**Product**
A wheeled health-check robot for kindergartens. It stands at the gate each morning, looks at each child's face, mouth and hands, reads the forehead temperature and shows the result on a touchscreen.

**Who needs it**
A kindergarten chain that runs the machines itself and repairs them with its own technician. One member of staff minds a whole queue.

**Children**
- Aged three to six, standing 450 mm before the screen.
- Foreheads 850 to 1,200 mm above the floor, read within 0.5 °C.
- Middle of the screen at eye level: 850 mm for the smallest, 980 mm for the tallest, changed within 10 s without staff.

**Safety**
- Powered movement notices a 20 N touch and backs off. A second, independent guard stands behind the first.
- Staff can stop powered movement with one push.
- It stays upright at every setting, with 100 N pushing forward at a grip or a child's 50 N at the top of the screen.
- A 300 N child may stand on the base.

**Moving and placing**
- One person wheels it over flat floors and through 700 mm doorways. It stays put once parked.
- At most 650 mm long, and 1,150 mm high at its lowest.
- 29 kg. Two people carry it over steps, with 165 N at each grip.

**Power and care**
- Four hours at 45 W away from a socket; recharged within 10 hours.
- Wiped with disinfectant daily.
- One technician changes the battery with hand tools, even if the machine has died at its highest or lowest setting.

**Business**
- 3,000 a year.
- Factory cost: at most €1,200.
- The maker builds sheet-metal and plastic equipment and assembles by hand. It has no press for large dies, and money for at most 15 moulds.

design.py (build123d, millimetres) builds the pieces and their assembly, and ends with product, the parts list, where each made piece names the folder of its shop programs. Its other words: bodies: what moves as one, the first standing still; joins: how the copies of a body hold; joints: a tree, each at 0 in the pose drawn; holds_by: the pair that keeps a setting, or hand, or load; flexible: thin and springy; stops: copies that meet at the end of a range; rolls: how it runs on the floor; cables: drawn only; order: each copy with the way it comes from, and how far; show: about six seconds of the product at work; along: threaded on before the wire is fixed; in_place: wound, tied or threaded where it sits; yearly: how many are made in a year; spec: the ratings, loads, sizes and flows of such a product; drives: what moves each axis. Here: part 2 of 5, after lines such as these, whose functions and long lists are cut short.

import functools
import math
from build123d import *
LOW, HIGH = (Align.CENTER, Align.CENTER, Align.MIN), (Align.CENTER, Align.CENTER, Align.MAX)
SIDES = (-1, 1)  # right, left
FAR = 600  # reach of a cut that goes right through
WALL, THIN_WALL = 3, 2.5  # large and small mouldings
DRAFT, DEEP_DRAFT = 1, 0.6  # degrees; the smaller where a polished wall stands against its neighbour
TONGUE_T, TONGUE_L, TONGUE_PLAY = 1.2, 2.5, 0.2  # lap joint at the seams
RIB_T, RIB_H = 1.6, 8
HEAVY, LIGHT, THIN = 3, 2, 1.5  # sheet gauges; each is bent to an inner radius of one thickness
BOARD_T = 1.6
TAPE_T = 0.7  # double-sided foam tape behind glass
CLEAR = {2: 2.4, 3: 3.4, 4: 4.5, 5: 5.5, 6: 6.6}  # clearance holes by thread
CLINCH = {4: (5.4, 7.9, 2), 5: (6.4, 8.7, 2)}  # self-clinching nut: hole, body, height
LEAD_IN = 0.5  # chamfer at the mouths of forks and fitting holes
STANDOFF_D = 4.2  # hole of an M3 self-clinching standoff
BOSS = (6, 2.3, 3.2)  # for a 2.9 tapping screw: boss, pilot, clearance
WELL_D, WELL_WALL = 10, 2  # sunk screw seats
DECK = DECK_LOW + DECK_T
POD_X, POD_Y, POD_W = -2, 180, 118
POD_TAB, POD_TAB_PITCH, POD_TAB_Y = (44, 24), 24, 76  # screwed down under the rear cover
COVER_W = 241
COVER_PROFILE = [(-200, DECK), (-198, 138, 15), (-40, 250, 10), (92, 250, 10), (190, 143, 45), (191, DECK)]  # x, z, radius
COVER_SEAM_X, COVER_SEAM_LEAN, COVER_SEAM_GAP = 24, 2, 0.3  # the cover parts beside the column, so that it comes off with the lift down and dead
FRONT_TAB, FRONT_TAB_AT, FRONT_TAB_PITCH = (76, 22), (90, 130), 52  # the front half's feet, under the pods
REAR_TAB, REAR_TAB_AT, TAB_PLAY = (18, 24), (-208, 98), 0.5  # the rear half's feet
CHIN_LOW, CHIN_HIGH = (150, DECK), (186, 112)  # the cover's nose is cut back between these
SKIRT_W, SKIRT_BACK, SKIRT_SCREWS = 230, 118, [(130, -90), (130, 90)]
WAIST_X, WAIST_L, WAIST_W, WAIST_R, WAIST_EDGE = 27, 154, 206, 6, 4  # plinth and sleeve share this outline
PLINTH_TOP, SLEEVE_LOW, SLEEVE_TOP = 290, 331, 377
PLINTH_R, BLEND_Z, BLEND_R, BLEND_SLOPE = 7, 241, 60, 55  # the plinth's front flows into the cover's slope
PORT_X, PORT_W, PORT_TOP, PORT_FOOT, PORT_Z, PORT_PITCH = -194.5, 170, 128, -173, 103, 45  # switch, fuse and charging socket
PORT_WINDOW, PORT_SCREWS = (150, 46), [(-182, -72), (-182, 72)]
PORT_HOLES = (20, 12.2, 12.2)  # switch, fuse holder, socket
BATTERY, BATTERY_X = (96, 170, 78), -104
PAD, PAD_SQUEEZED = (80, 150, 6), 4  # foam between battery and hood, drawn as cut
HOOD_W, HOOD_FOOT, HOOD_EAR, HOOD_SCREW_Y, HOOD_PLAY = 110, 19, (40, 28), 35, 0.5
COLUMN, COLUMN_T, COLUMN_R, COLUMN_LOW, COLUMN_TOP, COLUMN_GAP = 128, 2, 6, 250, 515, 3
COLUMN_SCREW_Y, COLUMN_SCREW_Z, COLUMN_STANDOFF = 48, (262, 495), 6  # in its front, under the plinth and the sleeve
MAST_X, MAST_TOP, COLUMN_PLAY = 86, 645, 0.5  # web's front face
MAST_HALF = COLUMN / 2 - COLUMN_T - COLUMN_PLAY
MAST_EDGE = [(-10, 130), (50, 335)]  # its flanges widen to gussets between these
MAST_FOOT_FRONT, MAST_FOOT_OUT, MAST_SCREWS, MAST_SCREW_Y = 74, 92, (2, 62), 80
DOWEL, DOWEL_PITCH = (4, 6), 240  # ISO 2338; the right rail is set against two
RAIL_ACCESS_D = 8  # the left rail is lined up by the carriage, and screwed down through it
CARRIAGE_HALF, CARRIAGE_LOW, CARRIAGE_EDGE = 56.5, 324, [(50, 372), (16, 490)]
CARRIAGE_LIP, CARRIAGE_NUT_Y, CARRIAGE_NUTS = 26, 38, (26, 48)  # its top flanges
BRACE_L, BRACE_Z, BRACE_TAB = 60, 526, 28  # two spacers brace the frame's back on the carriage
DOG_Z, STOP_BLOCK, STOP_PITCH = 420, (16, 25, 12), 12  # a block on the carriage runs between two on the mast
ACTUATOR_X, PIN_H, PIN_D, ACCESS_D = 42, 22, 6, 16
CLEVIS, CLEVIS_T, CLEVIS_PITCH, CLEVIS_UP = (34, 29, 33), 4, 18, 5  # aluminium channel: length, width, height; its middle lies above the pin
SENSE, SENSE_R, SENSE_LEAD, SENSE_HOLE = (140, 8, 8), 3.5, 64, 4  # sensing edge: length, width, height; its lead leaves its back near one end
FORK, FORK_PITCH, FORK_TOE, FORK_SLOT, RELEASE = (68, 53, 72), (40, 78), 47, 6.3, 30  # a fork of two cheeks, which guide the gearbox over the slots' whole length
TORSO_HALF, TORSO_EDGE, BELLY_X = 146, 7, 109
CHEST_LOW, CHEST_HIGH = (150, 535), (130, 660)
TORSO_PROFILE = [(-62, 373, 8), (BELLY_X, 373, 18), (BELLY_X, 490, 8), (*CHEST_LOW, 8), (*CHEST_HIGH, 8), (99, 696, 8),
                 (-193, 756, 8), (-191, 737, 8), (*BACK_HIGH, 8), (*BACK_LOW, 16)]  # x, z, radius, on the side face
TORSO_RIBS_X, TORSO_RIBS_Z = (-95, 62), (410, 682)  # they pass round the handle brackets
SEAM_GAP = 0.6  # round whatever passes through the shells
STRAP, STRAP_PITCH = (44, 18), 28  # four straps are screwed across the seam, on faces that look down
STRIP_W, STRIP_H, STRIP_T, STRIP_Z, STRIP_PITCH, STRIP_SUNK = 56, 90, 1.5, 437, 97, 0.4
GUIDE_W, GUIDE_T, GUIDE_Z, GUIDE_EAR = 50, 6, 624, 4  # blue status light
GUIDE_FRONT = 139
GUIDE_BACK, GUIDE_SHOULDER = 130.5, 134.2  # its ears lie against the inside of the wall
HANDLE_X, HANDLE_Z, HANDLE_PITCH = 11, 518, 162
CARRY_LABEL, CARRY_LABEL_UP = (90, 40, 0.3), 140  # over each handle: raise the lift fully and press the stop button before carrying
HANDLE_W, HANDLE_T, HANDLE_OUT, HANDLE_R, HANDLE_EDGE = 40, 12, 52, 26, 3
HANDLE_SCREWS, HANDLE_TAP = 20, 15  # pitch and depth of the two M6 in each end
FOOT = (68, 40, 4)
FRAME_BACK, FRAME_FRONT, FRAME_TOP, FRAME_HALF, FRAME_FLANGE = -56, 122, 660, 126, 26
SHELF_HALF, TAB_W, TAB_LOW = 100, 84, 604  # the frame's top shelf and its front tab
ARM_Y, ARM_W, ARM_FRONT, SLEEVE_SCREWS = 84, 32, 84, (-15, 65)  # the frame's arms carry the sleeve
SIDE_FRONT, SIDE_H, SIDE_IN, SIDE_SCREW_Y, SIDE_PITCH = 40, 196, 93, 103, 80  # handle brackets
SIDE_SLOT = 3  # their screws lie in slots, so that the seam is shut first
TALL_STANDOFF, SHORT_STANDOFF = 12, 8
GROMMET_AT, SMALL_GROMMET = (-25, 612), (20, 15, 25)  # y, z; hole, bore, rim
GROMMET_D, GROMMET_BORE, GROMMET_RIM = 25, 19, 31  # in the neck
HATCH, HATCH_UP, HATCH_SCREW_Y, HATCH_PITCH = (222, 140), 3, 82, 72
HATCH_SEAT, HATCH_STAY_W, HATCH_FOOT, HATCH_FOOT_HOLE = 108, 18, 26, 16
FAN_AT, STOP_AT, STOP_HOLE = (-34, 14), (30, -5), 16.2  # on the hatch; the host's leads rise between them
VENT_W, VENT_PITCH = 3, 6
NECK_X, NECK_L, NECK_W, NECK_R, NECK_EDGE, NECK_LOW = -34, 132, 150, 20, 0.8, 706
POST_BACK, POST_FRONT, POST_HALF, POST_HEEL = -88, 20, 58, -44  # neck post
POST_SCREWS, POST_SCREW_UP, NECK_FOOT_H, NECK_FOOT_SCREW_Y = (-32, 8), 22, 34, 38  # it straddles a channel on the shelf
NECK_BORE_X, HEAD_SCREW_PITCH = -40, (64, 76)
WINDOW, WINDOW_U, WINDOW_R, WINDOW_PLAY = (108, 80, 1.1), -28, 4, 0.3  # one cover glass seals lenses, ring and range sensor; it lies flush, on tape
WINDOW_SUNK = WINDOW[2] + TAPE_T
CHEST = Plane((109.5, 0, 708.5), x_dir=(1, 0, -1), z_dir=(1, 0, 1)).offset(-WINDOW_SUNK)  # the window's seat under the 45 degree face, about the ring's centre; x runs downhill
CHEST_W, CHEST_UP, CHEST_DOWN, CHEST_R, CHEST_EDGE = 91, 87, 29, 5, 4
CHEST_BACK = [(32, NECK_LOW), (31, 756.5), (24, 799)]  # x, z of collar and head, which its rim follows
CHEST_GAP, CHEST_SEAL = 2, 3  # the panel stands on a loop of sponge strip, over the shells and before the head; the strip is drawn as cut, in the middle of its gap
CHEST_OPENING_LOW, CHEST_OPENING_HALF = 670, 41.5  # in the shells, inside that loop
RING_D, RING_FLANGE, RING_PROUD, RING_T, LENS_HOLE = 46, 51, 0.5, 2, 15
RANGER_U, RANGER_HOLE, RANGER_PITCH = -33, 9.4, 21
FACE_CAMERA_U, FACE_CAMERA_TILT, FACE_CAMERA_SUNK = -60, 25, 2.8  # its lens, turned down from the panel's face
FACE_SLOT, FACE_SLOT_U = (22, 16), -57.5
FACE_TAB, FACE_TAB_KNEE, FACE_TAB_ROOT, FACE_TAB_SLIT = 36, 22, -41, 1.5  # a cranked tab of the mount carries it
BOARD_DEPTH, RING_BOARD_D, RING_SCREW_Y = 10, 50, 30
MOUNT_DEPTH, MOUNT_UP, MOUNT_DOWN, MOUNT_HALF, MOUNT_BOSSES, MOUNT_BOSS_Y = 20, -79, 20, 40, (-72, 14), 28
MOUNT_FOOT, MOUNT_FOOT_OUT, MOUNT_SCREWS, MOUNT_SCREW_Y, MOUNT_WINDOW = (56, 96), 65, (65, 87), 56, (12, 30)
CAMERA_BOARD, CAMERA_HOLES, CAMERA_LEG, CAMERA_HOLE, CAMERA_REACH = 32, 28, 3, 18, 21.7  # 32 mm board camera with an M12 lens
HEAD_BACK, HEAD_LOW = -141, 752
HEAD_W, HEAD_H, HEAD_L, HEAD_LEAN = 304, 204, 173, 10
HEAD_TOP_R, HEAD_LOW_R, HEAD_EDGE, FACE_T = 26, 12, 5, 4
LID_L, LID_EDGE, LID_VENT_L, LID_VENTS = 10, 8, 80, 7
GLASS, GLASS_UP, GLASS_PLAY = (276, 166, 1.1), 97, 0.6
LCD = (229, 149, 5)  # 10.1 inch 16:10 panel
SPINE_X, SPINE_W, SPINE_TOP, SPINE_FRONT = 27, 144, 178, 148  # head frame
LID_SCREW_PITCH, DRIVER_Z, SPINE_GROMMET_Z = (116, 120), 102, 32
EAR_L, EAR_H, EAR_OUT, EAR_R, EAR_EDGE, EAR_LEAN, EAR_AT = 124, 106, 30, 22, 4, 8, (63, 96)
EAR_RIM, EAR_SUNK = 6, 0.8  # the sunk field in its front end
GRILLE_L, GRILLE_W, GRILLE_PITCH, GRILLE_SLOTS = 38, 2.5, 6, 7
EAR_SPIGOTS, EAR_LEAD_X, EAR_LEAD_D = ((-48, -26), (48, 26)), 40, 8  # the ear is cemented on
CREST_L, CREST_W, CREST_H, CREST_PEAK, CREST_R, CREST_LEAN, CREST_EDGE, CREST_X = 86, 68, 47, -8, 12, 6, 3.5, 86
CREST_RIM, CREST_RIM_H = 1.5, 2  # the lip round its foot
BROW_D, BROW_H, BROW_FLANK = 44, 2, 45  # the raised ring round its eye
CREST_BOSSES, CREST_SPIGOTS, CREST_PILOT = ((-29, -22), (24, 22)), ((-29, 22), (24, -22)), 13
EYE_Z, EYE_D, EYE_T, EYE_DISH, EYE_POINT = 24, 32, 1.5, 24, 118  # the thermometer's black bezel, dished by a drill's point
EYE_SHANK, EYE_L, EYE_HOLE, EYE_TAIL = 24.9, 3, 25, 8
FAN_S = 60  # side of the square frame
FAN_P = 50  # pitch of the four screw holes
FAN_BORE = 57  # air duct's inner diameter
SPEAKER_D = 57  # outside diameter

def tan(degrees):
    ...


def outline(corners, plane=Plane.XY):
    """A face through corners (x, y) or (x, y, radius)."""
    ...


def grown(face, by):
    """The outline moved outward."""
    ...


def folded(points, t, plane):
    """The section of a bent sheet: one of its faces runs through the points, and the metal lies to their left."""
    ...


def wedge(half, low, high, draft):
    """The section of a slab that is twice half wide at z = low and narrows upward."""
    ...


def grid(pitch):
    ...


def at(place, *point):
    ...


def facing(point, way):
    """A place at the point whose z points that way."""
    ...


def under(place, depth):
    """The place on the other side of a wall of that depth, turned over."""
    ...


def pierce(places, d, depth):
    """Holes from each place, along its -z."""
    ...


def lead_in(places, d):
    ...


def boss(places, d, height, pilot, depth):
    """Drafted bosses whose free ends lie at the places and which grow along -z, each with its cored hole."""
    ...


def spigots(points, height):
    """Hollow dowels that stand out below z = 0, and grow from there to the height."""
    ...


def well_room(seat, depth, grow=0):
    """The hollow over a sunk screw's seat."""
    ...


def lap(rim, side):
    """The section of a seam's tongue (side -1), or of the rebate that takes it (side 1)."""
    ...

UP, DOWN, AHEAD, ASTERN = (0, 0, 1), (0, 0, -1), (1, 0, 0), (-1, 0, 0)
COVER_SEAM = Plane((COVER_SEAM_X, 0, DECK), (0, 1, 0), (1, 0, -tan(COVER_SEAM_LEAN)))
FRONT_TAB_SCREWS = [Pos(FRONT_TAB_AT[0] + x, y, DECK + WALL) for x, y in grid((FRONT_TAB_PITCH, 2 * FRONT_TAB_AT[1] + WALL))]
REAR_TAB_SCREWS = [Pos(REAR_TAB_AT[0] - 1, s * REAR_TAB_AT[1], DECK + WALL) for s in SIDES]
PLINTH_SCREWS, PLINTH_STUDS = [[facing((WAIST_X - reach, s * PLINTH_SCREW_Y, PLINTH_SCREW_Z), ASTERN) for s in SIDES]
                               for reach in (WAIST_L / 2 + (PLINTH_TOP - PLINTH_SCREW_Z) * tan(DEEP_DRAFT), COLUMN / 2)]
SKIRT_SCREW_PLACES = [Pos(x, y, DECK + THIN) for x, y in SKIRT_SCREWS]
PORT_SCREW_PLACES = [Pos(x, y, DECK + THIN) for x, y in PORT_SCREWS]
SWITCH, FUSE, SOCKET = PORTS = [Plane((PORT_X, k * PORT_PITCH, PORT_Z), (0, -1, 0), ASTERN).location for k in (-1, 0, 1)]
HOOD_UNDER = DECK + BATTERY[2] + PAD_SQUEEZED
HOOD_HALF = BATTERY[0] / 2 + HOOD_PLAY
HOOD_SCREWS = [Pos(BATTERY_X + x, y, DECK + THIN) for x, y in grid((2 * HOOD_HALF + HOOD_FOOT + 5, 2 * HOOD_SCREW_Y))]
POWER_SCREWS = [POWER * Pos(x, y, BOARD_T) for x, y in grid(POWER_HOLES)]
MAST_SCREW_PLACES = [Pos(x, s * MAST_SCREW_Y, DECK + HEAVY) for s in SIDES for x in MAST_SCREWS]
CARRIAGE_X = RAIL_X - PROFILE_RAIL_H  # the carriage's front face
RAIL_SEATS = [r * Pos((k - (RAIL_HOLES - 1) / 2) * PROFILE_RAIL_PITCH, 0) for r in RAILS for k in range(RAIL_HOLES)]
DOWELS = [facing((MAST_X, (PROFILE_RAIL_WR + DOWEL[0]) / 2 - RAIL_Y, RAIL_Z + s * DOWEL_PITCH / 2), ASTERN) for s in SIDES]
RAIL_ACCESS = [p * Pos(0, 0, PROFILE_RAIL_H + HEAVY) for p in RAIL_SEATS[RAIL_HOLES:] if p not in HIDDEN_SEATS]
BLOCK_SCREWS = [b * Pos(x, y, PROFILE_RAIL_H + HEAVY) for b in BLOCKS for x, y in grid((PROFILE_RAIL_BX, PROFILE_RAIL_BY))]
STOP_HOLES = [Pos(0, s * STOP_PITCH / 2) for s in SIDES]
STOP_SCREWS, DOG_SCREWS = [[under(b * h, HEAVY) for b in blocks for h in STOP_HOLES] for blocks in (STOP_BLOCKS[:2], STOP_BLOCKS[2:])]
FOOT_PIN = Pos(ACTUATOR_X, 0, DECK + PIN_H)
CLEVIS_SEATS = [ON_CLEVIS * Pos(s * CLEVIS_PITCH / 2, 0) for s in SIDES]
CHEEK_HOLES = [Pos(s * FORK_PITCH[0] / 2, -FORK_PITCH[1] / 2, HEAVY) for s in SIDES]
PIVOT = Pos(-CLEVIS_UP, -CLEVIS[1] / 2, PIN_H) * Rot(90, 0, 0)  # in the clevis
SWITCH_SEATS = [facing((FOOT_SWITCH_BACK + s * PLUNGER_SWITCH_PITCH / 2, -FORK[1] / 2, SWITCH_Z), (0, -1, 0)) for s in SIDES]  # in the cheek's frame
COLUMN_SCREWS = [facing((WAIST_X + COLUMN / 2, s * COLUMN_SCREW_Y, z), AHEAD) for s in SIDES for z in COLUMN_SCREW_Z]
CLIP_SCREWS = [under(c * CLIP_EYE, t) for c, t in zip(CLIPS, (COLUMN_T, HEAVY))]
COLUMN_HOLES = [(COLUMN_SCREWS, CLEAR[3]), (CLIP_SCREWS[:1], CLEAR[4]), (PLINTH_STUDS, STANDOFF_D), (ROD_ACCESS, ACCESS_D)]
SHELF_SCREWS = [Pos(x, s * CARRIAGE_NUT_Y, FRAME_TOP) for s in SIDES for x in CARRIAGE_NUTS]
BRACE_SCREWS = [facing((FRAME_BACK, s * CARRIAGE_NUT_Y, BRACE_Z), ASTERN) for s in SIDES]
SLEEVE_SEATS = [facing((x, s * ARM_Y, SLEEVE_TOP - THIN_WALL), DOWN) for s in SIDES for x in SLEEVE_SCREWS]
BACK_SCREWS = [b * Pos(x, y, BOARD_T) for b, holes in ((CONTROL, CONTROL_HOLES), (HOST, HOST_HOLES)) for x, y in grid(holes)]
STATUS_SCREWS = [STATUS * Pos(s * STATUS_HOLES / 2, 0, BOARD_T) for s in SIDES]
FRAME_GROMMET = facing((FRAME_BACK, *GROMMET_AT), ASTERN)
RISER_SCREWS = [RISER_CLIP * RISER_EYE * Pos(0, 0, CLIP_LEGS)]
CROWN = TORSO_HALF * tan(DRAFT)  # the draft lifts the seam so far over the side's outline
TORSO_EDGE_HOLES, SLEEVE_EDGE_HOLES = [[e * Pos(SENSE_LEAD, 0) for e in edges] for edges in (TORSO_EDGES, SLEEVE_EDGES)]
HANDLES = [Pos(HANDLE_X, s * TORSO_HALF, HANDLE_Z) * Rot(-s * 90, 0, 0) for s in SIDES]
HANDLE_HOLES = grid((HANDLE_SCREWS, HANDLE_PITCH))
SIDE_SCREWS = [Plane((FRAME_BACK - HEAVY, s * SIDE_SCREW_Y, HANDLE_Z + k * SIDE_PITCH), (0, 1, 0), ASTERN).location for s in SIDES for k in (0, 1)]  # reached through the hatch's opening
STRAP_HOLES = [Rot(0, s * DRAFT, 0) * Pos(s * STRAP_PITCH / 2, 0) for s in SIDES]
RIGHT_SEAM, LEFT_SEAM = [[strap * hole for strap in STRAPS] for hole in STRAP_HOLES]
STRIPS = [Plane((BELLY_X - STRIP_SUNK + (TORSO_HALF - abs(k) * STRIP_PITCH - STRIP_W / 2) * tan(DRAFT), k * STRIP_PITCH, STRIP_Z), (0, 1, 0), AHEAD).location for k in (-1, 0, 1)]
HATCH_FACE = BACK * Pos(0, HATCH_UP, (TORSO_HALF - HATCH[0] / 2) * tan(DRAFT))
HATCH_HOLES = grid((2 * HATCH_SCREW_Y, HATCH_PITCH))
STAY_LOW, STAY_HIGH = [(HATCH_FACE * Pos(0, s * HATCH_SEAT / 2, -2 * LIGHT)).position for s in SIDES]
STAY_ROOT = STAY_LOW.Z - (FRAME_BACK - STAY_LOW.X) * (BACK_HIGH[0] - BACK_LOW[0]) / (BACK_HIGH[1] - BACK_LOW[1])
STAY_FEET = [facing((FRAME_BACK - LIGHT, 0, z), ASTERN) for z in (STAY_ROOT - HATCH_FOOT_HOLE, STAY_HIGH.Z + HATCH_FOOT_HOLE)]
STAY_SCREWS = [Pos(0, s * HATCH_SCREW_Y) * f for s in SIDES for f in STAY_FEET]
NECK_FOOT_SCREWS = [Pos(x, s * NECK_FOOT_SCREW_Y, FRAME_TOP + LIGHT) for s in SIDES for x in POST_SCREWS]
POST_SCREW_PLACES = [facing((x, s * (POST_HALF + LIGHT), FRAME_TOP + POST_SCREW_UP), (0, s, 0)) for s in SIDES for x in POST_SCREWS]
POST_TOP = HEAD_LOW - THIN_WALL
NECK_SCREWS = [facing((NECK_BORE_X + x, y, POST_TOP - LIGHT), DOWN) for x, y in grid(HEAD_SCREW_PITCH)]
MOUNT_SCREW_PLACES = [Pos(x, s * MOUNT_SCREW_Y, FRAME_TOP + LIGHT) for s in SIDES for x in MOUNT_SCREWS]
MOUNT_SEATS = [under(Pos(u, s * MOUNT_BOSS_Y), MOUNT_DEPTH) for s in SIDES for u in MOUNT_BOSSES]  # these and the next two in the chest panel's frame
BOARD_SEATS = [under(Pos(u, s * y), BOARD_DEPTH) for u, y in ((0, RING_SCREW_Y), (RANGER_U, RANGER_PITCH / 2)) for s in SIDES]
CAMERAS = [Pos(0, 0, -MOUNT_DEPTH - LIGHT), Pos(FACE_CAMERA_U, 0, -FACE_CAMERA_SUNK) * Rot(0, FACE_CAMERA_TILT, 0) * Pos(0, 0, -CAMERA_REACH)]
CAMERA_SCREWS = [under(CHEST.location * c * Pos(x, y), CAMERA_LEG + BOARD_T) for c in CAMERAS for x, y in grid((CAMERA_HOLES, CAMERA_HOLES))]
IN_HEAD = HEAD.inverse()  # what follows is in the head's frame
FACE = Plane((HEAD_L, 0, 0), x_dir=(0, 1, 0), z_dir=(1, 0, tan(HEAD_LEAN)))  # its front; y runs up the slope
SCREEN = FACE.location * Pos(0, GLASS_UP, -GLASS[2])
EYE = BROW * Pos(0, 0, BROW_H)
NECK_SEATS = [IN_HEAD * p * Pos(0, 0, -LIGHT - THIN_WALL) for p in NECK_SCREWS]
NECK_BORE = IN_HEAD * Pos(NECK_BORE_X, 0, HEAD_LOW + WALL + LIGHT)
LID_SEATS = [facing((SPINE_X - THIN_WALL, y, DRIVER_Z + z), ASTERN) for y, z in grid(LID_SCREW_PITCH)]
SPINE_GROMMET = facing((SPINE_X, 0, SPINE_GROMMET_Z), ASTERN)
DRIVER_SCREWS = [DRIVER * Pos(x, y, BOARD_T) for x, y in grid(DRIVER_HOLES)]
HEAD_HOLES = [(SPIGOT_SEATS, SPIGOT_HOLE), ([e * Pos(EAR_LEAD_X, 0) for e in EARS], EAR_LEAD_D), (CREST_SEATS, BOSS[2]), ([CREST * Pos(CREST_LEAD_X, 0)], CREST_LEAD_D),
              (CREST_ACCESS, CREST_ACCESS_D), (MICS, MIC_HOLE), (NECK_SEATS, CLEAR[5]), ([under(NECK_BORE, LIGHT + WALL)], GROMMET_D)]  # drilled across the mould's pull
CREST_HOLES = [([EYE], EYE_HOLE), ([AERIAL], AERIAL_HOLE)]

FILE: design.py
@functools.cache
def cover_body(inset=0):
    back, back_knee, *middle, front_knee, front = COVER_PROFILE
    below = [(x + (x - knee[0]) * 10 / (knee[1] - z), z - 10) for (x, z), knee in ((back, back_knee), (front, front_knee))]
    low, (rear, fore) = front_knee[1], [WAIST_X + s * WAIST_L / 2 for s in SIDES]
    rise, heel = PLINTH_TOP - low, fore + (PLINTH_TOP - BLEND_Z) * tan(DEEP_DRAFT)
    side = [(rear - rise * tan(DEEP_DRAFT), low), (rear, PLINTH_TOP, PLINTH_R), (fore, PLINTH_TOP, PLINTH_R), (heel, BLEND_Z, BLEND_R), (heel + (BLEND_Z - low) / tan(BLEND_SLOPE), low)]
    with BuildPart(mode=Mode.PRIVATE) as plinth:
        extrude(Plane.XZ * grown(outline(side), -inset), WAIST_W, both=True)
        extrude(wedge(WAIST_W / 2 - inset + rise * tan(DEEP_DRAFT), low, PLINTH_TOP + 1, DEEP_DRAFT), FAR, both=True, mode=Mode.INTERSECT)
        fillet([e for e in plinth.edges() if abs(e.center().Y) > WAIST_W / 4 and e.center().Z > low + 10], WAIST_R - inset)
    with BuildPart(mode=Mode.PRIVATE) as body:
        extrude(Plane.XZ * grown(outline([below[0], back_knee, *middle, front_knee, below[1]]), -inset), COVER_W, both=True)
        extrude(wedge(COVER_W / 2 - inset + 10 * tan(DEEP_DRAFT), DECK - 10, PLINTH_TOP, DEEP_DRAFT), FAR, both=True, mode=Mode.INTERSECT)
        fillet([e for e in body.edges() if abs(e.center().Y) > COVER_W / 4 and e.center().Z > DECK], WAIST_EDGE - inset)
        add(plinth.part)
    return body.part


def cover_rim():
    return outline([(-FAR, DECK), CHIN_LOW, CHIN_HIGH, (FAR, CHIN_HIGH[1]), (FAR, FAR), (-FAR, FAR)], Plane.XZ)


def column_hole(z):
    with BuildSketch(Plane.XY.offset(z), mode=Mode.PRIVATE) as hole:
        with Locations((WAIST_X, 0)):
            RectangleRounded(COLUMN + 2 * COLUMN_GAP, COLUMN + 2 * COLUMN_GAP, COLUMN_R + COLUMN_GAP)
    return hole.sketch


def cover_side(side):
    """All that lies ahead of the cover's seam (1), or astern of it (-1)."""
    with BuildPart(mode=Mode.PRIVATE) as room:
        with Locations(COVER_SEAM.offset(side * (FAR + COVER_SEAM_GAP) / 2)):
            Box(FAR, FAR, FAR)
    return room.part


def cover_form(side):
    """The outside of the front (1) or the rear (-1) half, with its feet."""
    size, (x, y) = (FRONT_TAB, FRONT_TAB_AT) if side > 0 else (REAR_TAB, REAR_TAB_AT)
    with BuildPart(mode=Mode.PRIVATE) as form:
        add(cover_body())
        add(cover_side(side), mode=Mode.INTERSECT)
        with BuildSketch(Plane.XY.offset(DECK)):
            with Locations((x, -y), (x, y)):
                Rectangle(*size)
        extrude(amount=WALL, taper=DRAFT)
    return form.part


def cover_half(side):
    with BuildPart(mode=Mode.PRIVATE) as half:
        add(cover_form(side))
        add(cover_body(WALL), mode=Mode.SUBTRACT)
        extrude(cover_rim(), FAR, both=True, mode=Mode.INTERSECT)
        extrude(column_hole(PLINTH_TOP), WALL + 1, both=True, mode=Mode.SUBTRACT)
    return half.part


def make_centre_cover():
    half = cover_half(1)
    with BuildPart() as cover:
        add(half)
        pierce(FRONT_TAB_SCREWS, CLEAR[4], WALL)
    return cover.part


def rear_cover_moulding():
    half, wide, high = cover_half(-1), PORT_WINDOW[0] / 2, DECK + PORT_WINDOW[1]
    notch, over = POD_X - POD_TAB[0] / 2 - 2, DECK + WALL + TAB_PLAY
    with BuildPart() as cover:
        add(half)
        extrude(outline([(-wide - 1, DECK - 1), (wide + 1, DECK - 1), (wide, high, 6), (-wide, high, 6)], Plane.YZ.offset(PORT_X)), -20, mode=Mode.SUBTRACT)
        extrude(outline([(notch - 0.5, DECK - 1), (FAR, DECK - 1), (FAR, over), (notch, over)], Plane.XZ), FAR, both=True, mode=Mode.SUBTRACT)  # it slides over the pods' tabs
        pierce(REAR_TAB_SCREWS, CLEAR[4], WALL)
    return cover.part


def make_rear_cover():
    moulding = rear_cover_moulding()
    with BuildPart() as cover:
        add(moulding)
        pierce(PLINTH_SCREWS, CLEAR[3], WALL)
    return cover.part


def make_front_skirt():
    with BuildPart() as skirt:
        extrude(folded([(SKIRT_BACK, DECK), CHIN_LOW, CHIN_HIGH], THIN, Plane.XZ), SKIRT_W / 2, both=True)
        pierce(SKIRT_SCREW_PLACES, CLEAR[4], THIN)
    return skirt.part


def make_port_panel():
    with BuildPart() as panel:
        extrude(folded([(PORT_X, PORT_TOP), (PORT_X, DECK), (PORT_FOOT, DECK)], THIN, Plane.XZ), PORT_W / 2, both=True)
        pierce(PORT_SCREW_PLACES, CLEAR[4], THIN)
        for place, d in zip(PORTS, PORT_HOLES):
            pierce([place], d, THIN)
    return panel.part


def make_battery_hood():
    back, front, end = BATTERY_X - HOOD_HALF, BATTERY_X + HOOD_HALF, BATTERY[1] / 2 + HOOD_PLAY
    with BuildPart() as hood:
        extrude(folded([(back - HOOD_FOOT, DECK), (back, DECK), (back, HOOD_UNDER), (front, HOOD_UNDER), (front, DECK), (front + HOOD_FOOT, DECK)], THIN, Plane.XZ), HOOD_W / 2, both=True)
        ears = [(-end, HOOD_UNDER - HOOD_EAR[1]), (-end, HOOD_UNDER), (end, HOOD_UNDER), (end, HOOD_UNDER - HOOD_EAR[1])]
        extrude(folded(ears, THIN, Plane.YZ.offset(BATTERY_X)), HOOD_EAR[0] / 2, both=True)
        pierce(HOOD_SCREWS, CLEAR[4], THIN)
        pierce([Pos(p.position.X, p.position.Y, HOOD_UNDER + THIN) for p in POWER_SCREWS], STANDOFF_D, THIN)
    return hood.part


def make_battery_pad():
    with BuildPart() as pad:
        with BuildSketch():
            RectangleRounded(*PAD[:2], 5)
        extrude(amount=PAD[2])
    return pad.part


# ================================================================ made pieces: lift
def make_mast():
    (back, _), relief = MAST_EDGE[0], 3 * HEAVY
    with BuildPart() as mast:
        extrude(folded([(back, -MAST_HALF), (MAST_X, -MAST_HALF), (MAST_X, MAST_HALF), (back, MAST_HALF)], HEAVY, Plane.XY.offset(DECK + relief)), MAST_TOP - DECK - relief)
        extrude(outline([(back - 1, MAST_EDGE[0][1]), *MAST_EDGE, (MAST_EDGE[1][0], MAST_TOP + 1), (back - 1, MAST_TOP + 1)], Plane.XZ), FAR, both=True, mode=Mode.SUBTRACT)
        foot = extrude(folded([(MAST_HALF - HEAVY, DECK + 2 * relief), (MAST_HALF - HEAVY, DECK), (MAST_FOOT_OUT, DECK)], HEAVY, Plane.YZ.offset(back)), MAST_FOOT_FRONT - back)
        mirror(foot, Plane.XZ)
        pierce(MAST_SCREW_PLACES, CLEAR[6], HEAVY)
        pierce(RAIL_SEATS, 3, HEAVY)
        pierce([under(p, 0) for p in DOWELS], DOWEL[0], HEAVY)
        pierce(STOP_SCREWS, CLEAR[4], HEAVY)
        pierce(COLUMN_SCREWS, STANDOFF_D, COLUMN_T + COLUMN_STANDOFF)
        pierce([FOOT_PIN * facing((0, s * MAST_HALF, 0), (0, s, 0)) for s in SIDES], ACCESS_D, HEAVY)  # a key reaches the lower pivot here
    return mast.part


def make_carriage():
    back, top, relief = CARRIAGE_EDGE[1][0], FRAME_TOP - HEAVY, 3 * HEAVY
    tab_x = FRAME_BACK + HEAVY + BRACE_L
    with BuildPart() as carriage:
        extrude(folded([(back, -CARRIAGE_HALF), (CARRIAGE_X, -CARRIAGE_HALF), (CARRIAGE_X, CARRIAGE_HALF), (back, CARRIAGE_HALF)], HEAVY, Plane.XY.offset(CARRIAGE_LOW)), top - relief - CARRIAGE_LOW)
        extrude(outline([(back - 1, CARRIAGE_LOW - 1), (CARRIAGE_EDGE[0][0], CARRIAGE_LOW - 1), *CARRIAGE_EDGE, (back - 1, CARRIAGE_EDGE[1][1])], Plane.XZ), FAR, both=True, mode=Mode.SUBTRACT)
        lip = extrude(folded([(CARRIAGE_HALF, top - 2 * relief), (CARRIAGE_HALF, top), (CARRIAGE_LIP, top)], HEAVY, Plane.YZ.offset(back)), CARRIAGE_X - relief - back)
        tab = extrude(folded([(back + relief, CARRIAGE_HALF), (tab_x, CARRIAGE_HALF), (tab_x, CARRIAGE_LIP)], HEAVY, Plane.XY.offset(BRACE_Z)), BRACE_TAB / 2, both=True)
        mirror([lip, tab], Plane.XZ)
        pierce(BLOCK_SCREWS, CLEAR[3], HEAVY)
        pierce(RAIL_ACCESS, RAIL_ACCESS_D, HEAVY)
        pierce(DOG_SCREWS + CLIP_SCREWS[1:], CLEAR[4], HEAVY)
        pierce(CLEVIS_SEATS + [p * Pos(0, 0, -HEAVY) for p in SHELF_SCREWS] + [p * Pos(0, 0, -HEAVY - BRACE_L) for p in BRACE_SCREWS], CLINCH[5][0], HEAVY)
    return carriage.part


def make_stop_block():
    with BuildPart() as block:
        Box(*STOP_BLOCK, align=LOW)
        with Locations(*STOP_HOLES):
            Hole(2)  # M4
    return block.part


def make_fork_cheek():
    length, width, height = FORK
    with BuildPart() as cheek:
        extrude(folded([(-FORK_TOE, 0), (HEAVY - width / 2, 0), (HEAVY - width / 2, height)], HEAVY, Plane.YZ), length / 2, both=True)
        with BuildSketch(Plane.XZ):
            with Locations((0, PIN_H + RELEASE / 2)):
                SlotOverall(RELEASE + PIN_D, FORK_SLOT, rotation=90)
        extrude(amount=width, both=True, mode=Mode.SUBTRACT)
        pierce(CHEEK_HOLES, CLEAR[5], HEAVY)
        pierce(SWITCH_SEATS, CLEAR[3], HEAVY)
    return cheek.part


def clevis_section():
    _, width, height = CLEVIS
    inner = width / 2 - CLEVIS_T
    half = [(width / 2, 0), (width / 2, height), (inner + 2 * LEAD_IN, height), (inner, height - 2 * LEAD_IN), (inner, CLEVIS_T)]
    return half + [(-y, z) for y, z in half[::-1]]


def make_clevis():
    with BuildPart() as clevis:
        extrude(outline(clevis_section(), Plane.YZ), CLEVIS[0] / 2, both=True)
        pierce([Pos(s * CLEVIS_PITCH / 2, 0, CLEVIS_T) for s in SIDES], CLEAR[5], CLEVIS_T)
        pierce([PIVOT], PIN_D, CLEVIS[1])
        lead_in([PIVOT], PIN_D)
    return clevis.part


def make_column():
    with BuildPart() as column:
        with BuildSketch(Plane.XY.offset(COLUMN_LOW)):
            with Locations((WAIST_X, 0)):
                RectangleRounded(COLUMN, COLUMN, COLUMN_R)
                RectangleRounded(COLUMN - 2 * COLUMN_T, COLUMN - 2 * COLUMN_T, COLUMN_R - COLUMN_T, mode=Mode.SUBTRACT)
        extrude(amount=COLUMN_TOP - COLUMN_LOW)
        for places, d in COLUMN_HOLES:
            pierce(places, d, COLUMN_T)
    return column.part


@functools.cache
def sleeve_body(inset=0):
    with BuildPart(mode=Mode.PRIVATE) as body:
        with BuildSketch(Plane.XY.offset(SLEEVE_TOP)):
            with Locations((WAIST_X, 0)):
                RectangleRounded(WAIST_L - 2 * inset, WAIST_W - 2 * inset, WAIST_R - inset)
        extrude(amount=SLEEVE_LOW + inset - SLEEVE_TOP, taper=DRAFT)
        fillet(body.faces().sort_by(Axis.Z)[0].edges(), WAIST_EDGE - inset)
    return body.part


def make_sleeve():
    depth = SLEEVE_TOP - SLEEVE_LOW
    with BuildPart() as sleeve:
        add(sleeve_body())
        add(sleeve_body(THIN_WALL), mode=Mode.SUBTRACT)
        extrude(column_hole(SLEEVE_LOW), WALL, both=True, mode=Mode.SUBTRACT)
        add([well_room(seat, depth - 1, WELL_WALL) for seat in SLEEVE_SEATS])
        add([well_room(seat, depth) for seat in SLEEVE_SEATS], mode=Mode.SUBTRACT)
        pierce(SLEEVE_SEATS, CLEAR[4], THIN_WALL)
        pierce(SLEEVE_EDGE_HOLES, SENSE_HOLE, THIN_WALL)
    return sleeve.part


# ================================================================ made pieces: torso
def make_torso_frame():
    relief, lip = 3 * HEAVY, FRAME_BACK + FRAME_FLANGE
    with BuildPart() as frame:
        back = [(lip, FRAME_HALF), (FRAME_BACK, FRAME_HALF), (FRAME_BACK, -FRAME_HALF), (lip, -FRAME_HALF)]
        extrude(folded(back, HEAVY, Plane.XY.offset(SLEEVE_TOP + relief)), FRAME_TOP - SLEEVE_TOP - 2 * relief)
        extrude(folded([(FRAME_FRONT - relief, FRAME_TOP), (FRAME_BACK, FRAME_TOP), (FRAME_BACK, FRAME_TOP - 2 * relief)], HEAVY, Plane.XZ), SHELF_HALF, both=True)
        extrude(folded([(FRAME_FRONT, TAB_LOW), (FRAME_FRONT, FRAME_TOP), (FRAME_FRONT - 2 * relief, FRAME_TOP)], HEAVY, Plane.XZ), TAB_W / 2, both=True)
        for s in SIDES:
            extrude(folded([(FRAME_BACK, SLEEVE_TOP + 2 * relief), (FRAME_BACK, SLEEVE_TOP), (ARM_FRONT, SLEEVE_TOP)], HEAVY, Plane.XZ.offset(s * ARM_Y)), ARM_W / 2, both=True)
        pierce(SHELF_SCREWS + BRACE_SCREWS, CLEAR[5], HEAVY)
        pierce(SIDE_SCREWS + NECK_FOOT_SCREWS, CLINCH[5][0], 2 * HEAVY)
        pierce(SLEEVE_SEATS + STAY_SCREWS + MOUNT_SCREW_PLACES + RISER_SCREWS, CLINCH[4][0], 2 * HEAVY)
        pierce(BACK_SCREWS + STATUS_SCREWS, STANDOFF_D, TALL_STANDOFF + BOARD_T)
        pierce([FRAME_GROMMET], SMALL_GROMMET[0], HEAVY)
    return frame.part


@functools.cache
def torso_body(inset=0):
    """The right half, from the seam to its side face."""
    with BuildPart(mode=Mode.PRIVATE) as body:
        extrude(Plane.XZ * grown(outline(TORSO_PROFILE), CROWN - inset), TORSO_HALF - inset, taper=DRAFT)
        fillet(body.faces().sort_by(Axis.Y)[0].edges(), TORSO_EDGE - inset)
    return body.part


def strip_recess(place, reach):
    with BuildPart(mode=Mode.PRIVATE) as recess:
        with BuildSketch(place):
            RectangleRounded(STRIP_W + SEAM_GAP, STRIP_H + SEAM_GAP, 2)
        extrude(amount=reach)
    return recess.part


def seam_notch(plane, low, high, half, radius, reach):
    """A drafted opening from low to high along the plane's x, open to the seam and half deep along its -y."""
    flare, over = (half + 5) * tan(DEEP_DRAFT), 5
    extrude(outline([(low - flare, over), (low, -half, radius), (high, -half, radius), (high + flare, over)], plane), reach, both=True, mode=Mode.SUBTRACT)

def torso_shell(side):
    """The right shell with its tongue, or with the rebate that the left one has."""
    inner, gap = WALL - TORSO_HALF, SEAM_GAP
    with BuildPart(mode=Mode.PRIVATE) as ribs:
        for plane, length in [(Plane((x, inner - 1, HANDLE_Z), UP, (0, 1, 0)), FAR) for x in TORSO_RIBS_X] + [(Plane((0, inner - 1, z), AHEAD, (0, 1, 0)), FAR) for z in TORSO_RIBS_Z]:
            with BuildSketch(plane):
                Rectangle(length, RIB_T)
            extrude(amount=RIB_H + 1, taper=DRAFT)
        add(torso_body(WALL / 2), mode=Mode.INTERSECT)
    with BuildPart() as shell:
        add(torso_body())
        add(torso_body(WALL), mode=Mode.SUBTRACT)
        add(ribs.part)
        seam = Plane.XZ * lap(grown(outline(TORSO_PROFILE), CROWN), side)
        extrude(seam, TONGUE_L + TONGUE_PLAY * (side > 0), dir=(0, -side, 0), mode=Mode.ADD if side < 0 else Mode.SUBTRACT)
        seam_notch(Plane.XY.offset(SLEEVE_TOP - 3), WAIST_X - WAIST_L / 2 - gap, WAIST_X + WAIST_L / 2 + gap, WAIST_W / 2 + gap, WAIST_R + gap, 10)
        seam_notch(Plane.XY.offset(HEAD_LOW), NECK_X - NECK_L / 2 - gap, NECK_X + NECK_L / 2 + gap, NECK_W / 2 + gap, NECK_R + gap, HEAD_LOW - NECK_LOW + 5)
        seam_notch(Plane((CHEST_HIGH[0], 0, 0), UP, ASTERN), CHEST_OPENING_LOW, HEAD_LOW, CHEST_OPENING_HALF, 0, CHEST_HIGH[0] - NECK_X - NECK_L / 2 + NECK_R)  # chest panel
        seam_notch(Plane((GUIDE_SHOULDER, 0, 0), UP, ASTERN), GUIDE_Z - GUIDE_T / 2 - 0.05, GUIDE_Z + GUIDE_T / 2 + 0.05, GUIDE_W / 2 + 0.1, 0, 10)
        seam_notch(Plane(HATCH_FACE * Rot(0, 0, 90)), -HATCH[1] / 2 - gap, HATCH[1] / 2 + gap, HATCH[0] / 2 + gap, 5, 6)
        add([strip_recess(place, 5) for place in STRIPS[:2]], mode=Mode.SUBTRACT)
        pierce([HANDLES[0] * Pos(x, y) for x, y in HANDLE_HOLES], CLEAR[6], WALL)
    return shell.part


def shell_moulding(side):
    return torso_shell(side) if side < 0 else mirror(torso_shell(side), Plane.XZ, mode=Mode.PRIVATE)


def make_right_shell():
    moulding = shell_moulding(-1)
    with BuildPart() as shell:
        add(moulding)
        pierce(RIGHT_SEAM, CLEAR[4], WALL)
        pierce(TORSO_EDGE_HOLES[:1], SENSE_HOLE, WALL)
    return shell.part


def make_left_shell():
    moulding = shell_moulding(1)
    with BuildPart() as shell:
        add(moulding)
        pierce(LEFT_SEAM, CLEAR[4], WALL)
        pierce(TORSO_EDGE_HOLES[1:], SENSE_HOLE, WALL)
    return shell.part


def make_seam_strap():
    """Creased to the draft of the two shells; z = 0 is their outside."""
    half, end = STRAP[0] / 2, -WALL - STRAP[0] / 2 * tan(DRAFT)
    with BuildPart() as strap:
        extrude(folded([(half, end), (0, -WALL), (-half, end)], LIGHT, Plane.XZ), STRAP[1] / 2, both=True)
        pierce(STRAP_HOLES, CLINCH[4][0], WALL + LIGHT)
    return strap.part


def make_belly_strip():
    with BuildPart() as strip:
        with BuildSketch():
            RectangleRounded(STRIP_W, STRIP_H, 2)
        extrude(amount=STRIP_T)
    return strip.part


def make_light_guide():
    nose, ear = GUIDE_W / 2, GUIDE_W / 2 + GUIDE_EAR
    half = [(GUIDE_FRONT, nose), (GUIDE_SHOULDER, nose), (GUIDE_SHOULDER, ear), (GUIDE_BACK, ear)]
    with BuildPart() as guide:
        extrude(outline(half + [(x, -y) for x, y in half[::-1]]), GUIDE_T)
    return guide.part


def make_handle():
    reach, half = HANDLE_OUT - HANDLE_T / 2, HANDLE_PITCH / 2
    with BuildPart() as handle:
        with BuildLine(Plane.YZ) as path:
            FilletPolyline((-half, 0), (-half, reach), (half, reach), (half, 0), radius=HANDLE_R)
        with BuildSketch():
            with Locations((0, -half)):
                RectangleRounded(HANDLE_W, HANDLE_T, HANDLE_EDGE)
        sweep(path=path.line)
        with Locations(*HANDLE_HOLES):
            Cylinder(3, HANDLE_TAP, align=LOW, mode=Mode.SUBTRACT)  # M6
            Cylinder(2.5, HANDLE_TAP + 3, align=LOW, mode=Mode.SUBTRACT)
        lead_in([under(Pos(x, y), 0) for x, y in HANDLE_HOLES], 6)
    return handle.part


def make_handle_foot():
    with BuildPart() as foot:
        with BuildSketch():
            RectangleRounded(*FOOT[:2], 5)
            SlotCenterToCenter(HANDLE_SCREWS, CLEAR[6], mode=Mode.SUBTRACT)  # takes both screws and the shell's sprue mark
        extrude(amount=FOOT[2])
    return foot.part


def make_carry_label():
    with BuildPart() as label:
        with BuildSketch():
            RectangleRounded(*CARRY_LABEL[:2], 3)
        extrude(amount=CARRY_LABEL[2])
    return label.part


def make_handle_bracket():
    """In the frame of the handle that it backs."""
    back = FRAME_BACK - HEAVY - HANDLE_X
    with BuildPart() as bracket:
        extrude(folded([(SIDE_FRONT - HANDLE_X, -WALL), (back, -WALL), (back, SIDE_IN - TORSO_HALF)], HEAVY, Plane.XZ), SIDE_H / 2, both=True)
        pierce([Pos(x, y, -WALL) for x, y in HANDLE_HOLES], CLEAR[6], HEAVY)
        with BuildSketch(*[HANDLES[0].inverse() * Pos(0, 0, k * SIDE_PITCH) * SIDE_SCREWS[0] for k in (-1, 0, 1)]):  # turned over, it serves the other side; the lowest slot stays empty
            SlotCenterToCenter(SIDE_SLOT, CLEAR[5])
        extrude(amount=-HEAVY, mode=Mode.SUBTRACT)
    return bracket.part


def make_hatch_stay():
    path = [(FRAME_BACK, STAY_ROOT - HATCH_FOOT), (FRAME_BACK, STAY_ROOT), (STAY_LOW.X, STAY_LOW.Z), (STAY_HIGH.X, STAY_HIGH.Z), (FRAME_BACK, STAY_HIGH.Z), (FRAME_BACK, STAY_HIGH.Z + HATCH_FOOT)]
    with BuildPart() as stay:
        extrude(folded(path, LIGHT, Plane.XZ), HATCH_STAY_W / 2, both=True)
        pierce(STAY_FEET, CLEAR[4], LIGHT)
        pierce([HATCH_FACE * Pos(0, s * HATCH_PITCH / 2, -LIGHT) for s in SIDES], CLINCH[4][0], LIGHT)
    return stay.part


def make_hatch():
    with BuildPart() as hatch:
        with BuildSketch():
            RectangleRounded(*HATCH, 5)
            with Locations(*HATCH_HOLES, *[(FAN_AT[0] + x, FAN_AT[1] + y) for x, y in grid((FAN_P, FAN_P))]):
                Circle(CLEAR[4] / 2, mode=Mode.SUBTRACT)
            with Locations(STOP_AT):
                Circle(STOP_HOLE / 2, mode=Mode.SUBTRACT)
            for row in range(-4, 5):  # the fan's guard
                with Locations((FAN_AT[0], FAN_AT[1] + row * VENT_PITCH)):
                    SlotOverall(round(2 * math.sqrt((FAN_BORE / 2 - 1) ** 2 - (row * VENT_PITCH) ** 2)), VENT_W, mode=Mode.SUBTRACT)
            with Locations((0, -HATCH[1] / 3)):  # air inlet
                with GridLocations(FAN_S + VENT_PITCH, VENT_PITCH, 2, 5):
                    SlotOverall(FAN_S, VENT_W, mode=Mode.SUBTRACT)
        extrude(amount=-LIGHT)
    return hatch.part


def make_neck_foot():
    top = FRAME_TOP + NECK_FOOT_H
    with BuildPart() as foot:
        extrude(folded([(-POST_HALF, top), (-POST_HALF, FRAME_TOP), (POST_HALF, FRAME_TOP), (POST_HALF, top)], LIGHT, Plane.YZ.offset(POST_HEEL)), POST_FRONT - POST_HEEL)
        pierce(NECK_FOOT_SCREWS, CLEAR[5], LIGHT)
        pierce(POST_SCREW_PLACES, CLINCH[5][0], 2 * LIGHT)
    return foot.part


def make_neck_post():
    half = [(POST_HALF, POST_TOP - LIGHT), (POST_HALF, FRAME_TOP)]
    with BuildPart() as post:
        extrude(folded([(-y, z) for y, z in half[::-1]] + half, LIGHT, Plane.YZ.offset(POST_BACK)), POST_FRONT - POST_BACK)
        extrude(outline([(POST_BACK - 1, FRAME_TOP - 1), (POST_HEEL, FRAME_TOP - 1), (POST_HEEL, FRAME_TOP + 15), (POST_BACK, POST_TOP - 15), (POST_BACK - 1, POST_TOP - 15)], Plane.XZ), FAR, both=True, mode=Mode.SUBTRACT)
        pierce(POST_SCREW_PLACES, CLEAR[5], LIGHT)
        pierce(NECK_SCREWS, CLEAR[5], LIGHT)
        pierce([Pos(NECK_BORE_X, 0, POST_TOP)], GROMMET_D, LIGHT)
    return post.part


@functools.cache
def collar_body(inset=0):
    with BuildPart(mode=Mode.PRIVATE) as body:
        with BuildSketch(Plane.XY.offset(NECK_LOW)):
            with Locations((NECK_X, 0)):
                RectangleRounded(NECK_L - 2 * inset, NECK_W - 2 * inset, NECK_R - inset)
        extrude(amount=HEAD_LOW - inset - NECK_LOW, taper=DRAFT)
        fillet(body.faces().sort_by(Axis.Z)[-1].edges(), NECK_EDGE)
    return body.part


def make_neck_collar():
    with BuildPart() as collar:
        add(collar_body())
        add(collar_body(THIN_WALL), mode=Mode.SUBTRACT)
        pierce(NECK_SCREWS, CLEAR[5], LIGHT + THIN_WALL)
        pierce([Pos(NECK_BORE_X, 0, HEAD_LOW)], GROMMET_RIM + 2, THIN_WALL)
    return collar.part


# ================================================================ made pieces: chest
@functools.cache
def chest_body(inset=0):
    deep, drop = CHEST_W * 3 / 4, WINDOW_SUNK * bool(inset)  # the wall keeps its thickness under the window's rebate
    with BuildPart(mode=Mode.PRIVATE) as body:
        side = outline([(-CHEST_UP - deep, WINDOW_SUNK - deep), (CHEST_DOWN + deep, WINDOW_SUNK - deep), (CHEST_DOWN + drop, WINDOW_SUNK - drop, CHEST_R), (-CHEST_UP - drop, WINDOW_SUNK - drop, CHEST_R)])
        extrude(Plane.XZ * grown(side, -inset), CHEST_W, both=True)
        extrude(wedge(CHEST_W / 2 - inset + deep * tan(DRAFT), WINDOW_SUNK - deep, WINDOW_SUNK + 1, DRAFT), FAR, both=True, mode=Mode.INTERSECT)
        fillet([e for e in body.edges() if abs(e.center().Y) > CHEST_W / 4 and e.center().Z > 10 - deep], CHEST_EDGE - inset)
    return body.part


@functools.cache
def chest_room(gap):
    """All that lies so far over the shells and before collar and head, in the panel's frame."""
    back, low, high = [(x + gap, z) for x, z in CHEST_BACK], CHEST_LOW[1] + CHEST_W / 2, HEAD_LOW + HEAD_H
    with BuildPart(mode=Mode.PRIVATE) as room:
        extrude(outline([(back[0][0], low), *back, (back[-1][0], high), (FAR, high), (FAR, low)], Plane.XZ), SHELF_HALF, both=True)
        add([torso_body(-gap), mirror(torso_body(-gap), Plane.XZ, mode=Mode.PRIVATE)], mode=Mode.SUBTRACT)
    return CHEST.location.inverse() * room.part


def window_outline(play=0):
    with BuildSketch(mode=Mode.PRIVATE) as window:
        with Locations((WINDOW_U, 0)):
            RectangleRounded(WINDOW[0] + 2 * play, WINDOW[1] + 2 * play, WINDOW_R + play)
    return window.sketch


def chest_apertures():
    with BuildSketch(mode=Mode.PRIVATE) as apertures:
        Circle(RING_D / 2 + 0.1)
        with Locations((RANGER_U, 0)):
            Circle(RANGER_HOLE / 2)
        with Locations((FACE_SLOT_U, 0)):
            SlotOverall(*FACE_SLOT)
    return apertures.sketch


def chest_form():
    with BuildPart(mode=Mode.PRIVATE) as form:
        add(chest_body())
        extrude(window_outline(WINDOW_PLAY), WINDOW_SUNK + 1, mode=Mode.SUBTRACT)
    return form.part


def make_chest_panel():
    outside, pilot, _ = BOSS
    with BuildPart() as panel:
        add(chest_form())
        add(chest_body(THIN_WALL), mode=Mode.SUBTRACT)
        add(chest_room(CHEST_GAP), mode=Mode.INTERSECT)
        extrude(chest_apertures(), -THIN_WALL, mode=Mode.SUBTRACT)
        for seats, depth in ((MOUNT_SEATS, MOUNT_DEPTH), (BOARD_SEATS, BOARD_DEPTH)):
            boss(seats, outside, depth - 1, pilot, depth - 1.5)
    return panel.part


def make_window_tape():
    with BuildPart() as tape:
        extrude(window_outline(), TAPE_T)
        extrude(chest_apertures(), TAPE_T, mode=Mode.SUBTRACT)
    return tape.part


def make_light_ring():
    rim, flange, seat = RING_D / 2, RING_FLANGE / 2, -THIN_WALL - RING_T
    section = [(LENS_HOLE / 2, RING_PROUD), (rim - 0.1, RING_PROUD, 0.5), (rim, -THIN_WALL), (flange - 0.1, -THIN_WALL), (flange, seat), (rim, seat), (rim - 0.2, -BOARD_DEPTH),
               (rim - RING_T + 0.2, -BOARD_DEPTH), (rim - RING_T, RING_PROUD - RING_T, 1), (LENS_HOLE / 2 + 0.1, RING_PROUD - RING_T)]
    with BuildPart() as ring:
        revolve(outline(section, Plane.XZ), Axis.Z)
    return ring.part


def make_camera_mount():
    lean = Plane(CHEST.from_local_coords((MOUNT_UP, 0, -MOUNT_DEPTH)), (0, 1, 0), CHEST.x_dir)
    heel, low = CHEST.from_local_coords((MOUNT_UP, 0, -MOUNT_DEPTH - 3 * LIGHT)), FRAME_TOP + 3 * LIGHT
    (tip, knee), plate = [at(CAMERAS[1], x, 0, 0) for x in (-FACE_TAB / 2, FACE_TAB_KNEE)], -MOUNT_DEPTH - LIGHT
    with BuildPart() as mount:
        extrude(folded([(MOUNT_HALF, -CHEST_UP), (MOUNT_HALF, 0), (-MOUNT_HALF, 0), (-MOUNT_HALF, -CHEST_UP)], LIGHT, lean), MOUNT_DOWN - MOUNT_UP)
        extrude(outline([(heel.X, heel.Z), (MOUNT_FOOT[0], low), (FAR, low), (FAR, 0), (-FAR, 0), (-FAR, heel.Z)], Plane.XZ), FAR, both=True, mode=Mode.SUBTRACT)
        foot = extrude(folded([(MOUNT_HALF - LIGHT, low + 1), (MOUNT_HALF - LIGHT, FRAME_TOP), (MOUNT_FOOT_OUT, FRAME_TOP)], LIGHT, Plane.YZ.offset(MOUNT_FOOT[0])), MOUNT_FOOT[1] - MOUNT_FOOT[0])
        mirror(foot, Plane.XZ)
        pierce(MOUNT_SCREW_PLACES, CLEAR[4], LIGHT)
        with Locations(CHEST.location * Pos(FACE_TAB_ROOT, 0, -MOUNT_DEPTH - LIGHT / 2)):
            Box(CHEST_UP, FACE_TAB + 2 * FACE_TAB_SLIT, 2 * LIGHT, align=(Align.MAX, Align.CENTER, Align.CENTER), mode=Mode.SUBTRACT)
        extrude(folded([(tip.X, tip.Z), (knee.X, knee.Z), (knee.X + (plate - knee.Z) * tan(FACE_CAMERA_TILT), plate), (FACE_TAB_ROOT + 1, plate)], LIGHT,
                       Plane(CHEST.location * Plane.XZ.location)), FACE_TAB / 2, both=True)
        pierce([under(CHEST.location * seat, 0) for seat in MOUNT_SEATS], BOSS[2], LIGHT)
        pierce([under(CHEST.location * c, 0) for c in CAMERAS], CAMERA_HOLE, LIGHT)
        pierce(CAMERA_SCREWS, 2, CAMERA_LEG + BOARD_T + LIGHT)
        with BuildSketch(CHEST.offset(-MOUNT_DEPTH)):  # the leads of ring and range sensor pass here
            with Locations((FACE_CAMERA_U / 2, 0)):
                RectangleRounded(*MOUNT_WINDOW, 4)
        extrude(amount=-LIGHT, mode=Mode.SUBTRACT)
    return mount.part


# ================================================================ made pieces: head
def head_rim():
    half = HEAD_W / 2
    return outline([(-half, 0, HEAD_LOW_R), (half, 0, HEAD_LOW_R), (half, HEAD_H, HEAD_TOP_R), (-half, HEAD_H, HEAD_TOP_R)])


@functools.cache
def head_body(inset=0, front=0):
    with BuildPart(mode=Mode.PRIVATE) as body:
        extrude(Plane.YZ * grown(head_rim(), -inset), HEAD_L + 10, taper=DEEP_DRAFT)
        split(bisect_by=FACE.offset(-front), keep=Keep.BOTTOM)
        fillet(body.faces().sort_by(Axis.X)[-1].edges(), HEAD_EDGE - inset)
    return body.part


def glass_rebate():
    with BuildPart(mode=Mode.PRIVATE) as rebate:
        with BuildSketch(SCREEN * Pos(0, 0, -TAPE_T)):
            RectangleRounded(GLASS[0] + 2 * GLASS_PLAY, GLASS[1] + 2 * GLASS_PLAY, 2 + GLASS_PLAY)
        extrude(amount=FACE_T, dir=AHEAD)
    return rebate.part


def head_moulding():
    with BuildPart() as shell:
        add(head_body())
        add(head_body(WALL, FACE_T), mode=Mode.SUBTRACT)
        add(glass_rebate(), mode=Mode.SUBTRACT)
        with BuildSketch(SCREEN):
            RectangleRounded(LCD[0] + 3, LCD[1] + 3, 2)
        extrude(amount=FACE_T, dir=AHEAD, both=True, mode=Mode.SUBTRACT)
        extrude(Plane.YZ * lap(head_rim(), 1), TONGUE_L + TONGUE_PLAY, dir=AHEAD, mode=Mode.SUBTRACT)
    return shell.part


def make_head_shell():
    moulding = head_moulding()
    with BuildPart() as shell:
        add(moulding)
        for places, d in HEAD_HOLES:
            pierce(places, d, WALL)
    return shell.part


@functools.cache
def lid_body(inset=0):
    with BuildPart(mode=Mode.PRIVATE) as body:
        extrude(Plane.YZ * grown(head_rim(), -inset), inset - LID_L, taper=DRAFT)
        fillet(body.faces().sort_by(Axis.X)[0].edges(), LID_EDGE - inset)
    return body.part


def make_head_lid():
    depth = SPINE_X + LID_L
    with BuildPart() as lid:
        add(lid_body())
        add(lid_body(WALL), mode=Mode.SUBTRACT)
        extrude(Plane.YZ * lap(head_rim(), -1), TONGUE_L, dir=AHEAD)
        add([well_room(seat, depth - 1, WELL_WALL) for seat in LID_SEATS])
        add([well_room(seat, depth) for seat in LID_SEATS], mode=Mode.SUBTRACT)
        pierce(LID_SEATS, CLEAR[4], THIN_WALL)
        with BuildSketch(Plane.YZ.offset(-LID_L)):
            with Locations((0, DRIVER_Z)):
                with GridLocations(0, VENT_PITCH + 1, 1, LID_VENTS):
                    SlotOverall(LID_VENT_L, VENT_W)
        extrude(amount=WALL, mode=Mode.SUBTRACT)
    return lid.part


def make_head_frame():
    floor = [(x, (IN_HEAD * Pos(HEAD_BACK, 0, HEAD_LOW + WALL)).position.Z + x * tan(DEEP_DRAFT)) for x in (SPINE_X, SPINE_FRONT)]
    with BuildPart() as frame:
        extrude(folded([(SPINE_X, SPINE_TOP), *floor], LIGHT, Plane.XZ), SPINE_W / 2, both=True)
        pierce(NECK_SEATS, CLINCH[5][0], WALL + LIGHT)
        pierce([NECK_BORE], GROMMET_RIM, LIGHT)
        pierce(LID_SEATS, CLINCH[4][0], THIN_WALL + LIGHT)
        pierce(DRIVER_SCREWS, STANDOFF_D, SHORT_STANDOFF + BOARD_T)
        pierce([SPINE_GROMMET], GROMMET_D, LIGHT)
    return frame.part


def make_screen_tape():
    with BuildPart() as tape:
        with BuildSketch():
            RectangleRounded(GLASS[0] - 2, GLASS[1] - 2, 2)
            RectangleRounded(LCD[0] + 4, LCD[1] + 4, 2, mode=Mode.SUBTRACT)
        extrude(amount=TAPE_T)
    return tape.part


@functools.cache
def ear_body(inset=0):
    root, top = EAR_H / 2 + 10 * tan(EAR_LEAN), EAR_H / 2 - EAR_OUT * tan(EAR_LEAN)
    with BuildPart(mode=Mode.PRIVATE) as body:
        extrude(Plane.YZ * grown(outline([(-root, -10), (root, -10), (top, EAR_OUT, EAR_R), (-top, EAR_OUT, EAR_R)]), -inset), EAR_L, both=True)
        extrude(wedge(EAR_L / 2 - inset + 10 * tan(2 * DRAFT), -10, EAR_OUT + 1, 2 * DRAFT).rotate(Axis.Z, 90), FAR, both=True, mode=Mode.INTERSECT)
        fillet([e for e in body.edges() if abs(e.center().X) > EAR_L / 4 and e.center().Z > -5], EAR_EDGE - inset)
        split(bisect_by=Plane.XY)
    return body.part


def ear_field(reach):
    """The sunk field in the ear's front end, and the room before it."""
    end = Plane((EAR_L / 2, 0, 0), (0, 1, 0), (1, 0, tan(2 * DRAFT))).offset(-EAR_SUNK)
    root, top = EAR_H / 2, EAR_H / 2 - EAR_OUT * tan(EAR_LEAN)
    with BuildPart(mode=Mode.PRIVATE) as field:
        extrude(end * grown(outline([(-root, 0, EAR_RIM + 1), (root, 0, EAR_RIM + 1), (top, EAR_OUT, EAR_R), (-top, EAR_OUT, EAR_R)]), -EAR_RIM), reach, dir=AHEAD)
    return field.part


def make_ear():
    roof, seat = EAR_OUT - THIN_WALL, SPEAKER_D / 2 + 0.2
    with BuildPart() as ear:
        add(ear_body())
        add(ear_body(THIN_WALL), mode=Mode.SUBTRACT)
        add(ear_field(THIN_WALL), mode=Mode.SUBTRACT)
        with BuildSketch(Plane.XY.offset(EAR_OUT)):
            with GridLocations(0, GRILLE_PITCH, 1, GRILLE_SLOTS):
                SlotOverall(GRILLE_L, GRILLE_W)
        extrude(amount=-THIN_WALL, mode=Mode.SUBTRACT)
        revolve(outline([(seat, roof + 1), (seat + RIB_T, roof + 1), (seat + RIB_T - 0.1, roof - 3), (seat + 0.1, roof - 3)], Plane.XZ), Axis.Z)  # centres the speaker
        add(spigots(EAR_SPIGOTS, roof + 1))
    return ear.part


@functools.cache
def crest_body(inset=0):
    below = 1 + 10 / CREST_H
    with BuildPart(mode=Mode.PRIVATE) as body:
        side = outline([(CREST_PEAK + (s * CREST_L / 2 - CREST_PEAK) * below, -10) for s in SIDES] + [(CREST_PEAK, CREST_H, CREST_R)])
        extrude(Plane.XZ * grown(side, -inset), CREST_W, both=True)
        extrude(wedge(CREST_W / 2 - inset + 10 * tan(CREST_LEAN), -10, CREST_H, CREST_LEAN), FAR, both=True, mode=Mode.INTERSECT)
        fillet([e for e in body.edges() if abs(e.center().Y) > CREST_W / 4 and e.center().Z > 0], CREST_EDGE - inset)
        top = BROW_D / 2 - inset * tan(BROW_FLANK / 2)
        with Locations(EYE * Pos(0, 0, -inset)):
            Cone(top + 2 * BROW_H / tan(BROW_FLANK), top, 2 * BROW_H, align=HIGH)
        split(bisect_by=Plane.XY)
    return body.part


def crest_form():
    with BuildPart(mode=Mode.PRIVATE) as form:
        with BuildSketch():
            RectangleRounded(CREST_L + 2 * CREST_RIM, CREST_W + 2 * CREST_RIM, CREST_EDGE + CREST_RIM)
        extrude(amount=CREST_RIM_H, taper=DRAFT)
        add(crest_body())
    return form.part


def crest_moulding():
    outside, pilot, _ = BOSS
    with BuildPart(mode=Mode.PRIVATE) as bosses:
        boss([facing((x, y, 0), DOWN) for x, y in CREST_BOSSES], outside, CREST_H, pilot, CREST_PILOT)
        add(spigots(CREST_SPIGOTS, CREST_H))
        add(Box(FAR, FAR, FAR, align=LOW, mode=Mode.PRIVATE) - crest_body(THIN_WALL / 2), mode=Mode.SUBTRACT)
    with BuildPart() as crest:
        add(crest_form())
        add(crest_body(THIN_WALL), mode=Mode.SUBTRACT)
        add(bosses.part)
    return crest.part


def make_crest():
    moulding = crest_moulding()
    with BuildPart() as crest:
        add(moulding)
        for places, d in CREST_HOLES:
            pierce(places, d, THIN_WALL)
    return crest.part


DISH_DEPTH = EYE_DISH / 2 / tan(EYE_POINT / 2)
EYE_END = EYE_L + (EYE_SHANK - EYE_TAIL) / 2 * (CREST_L / 2 - CREST_PEAK) / CREST_H
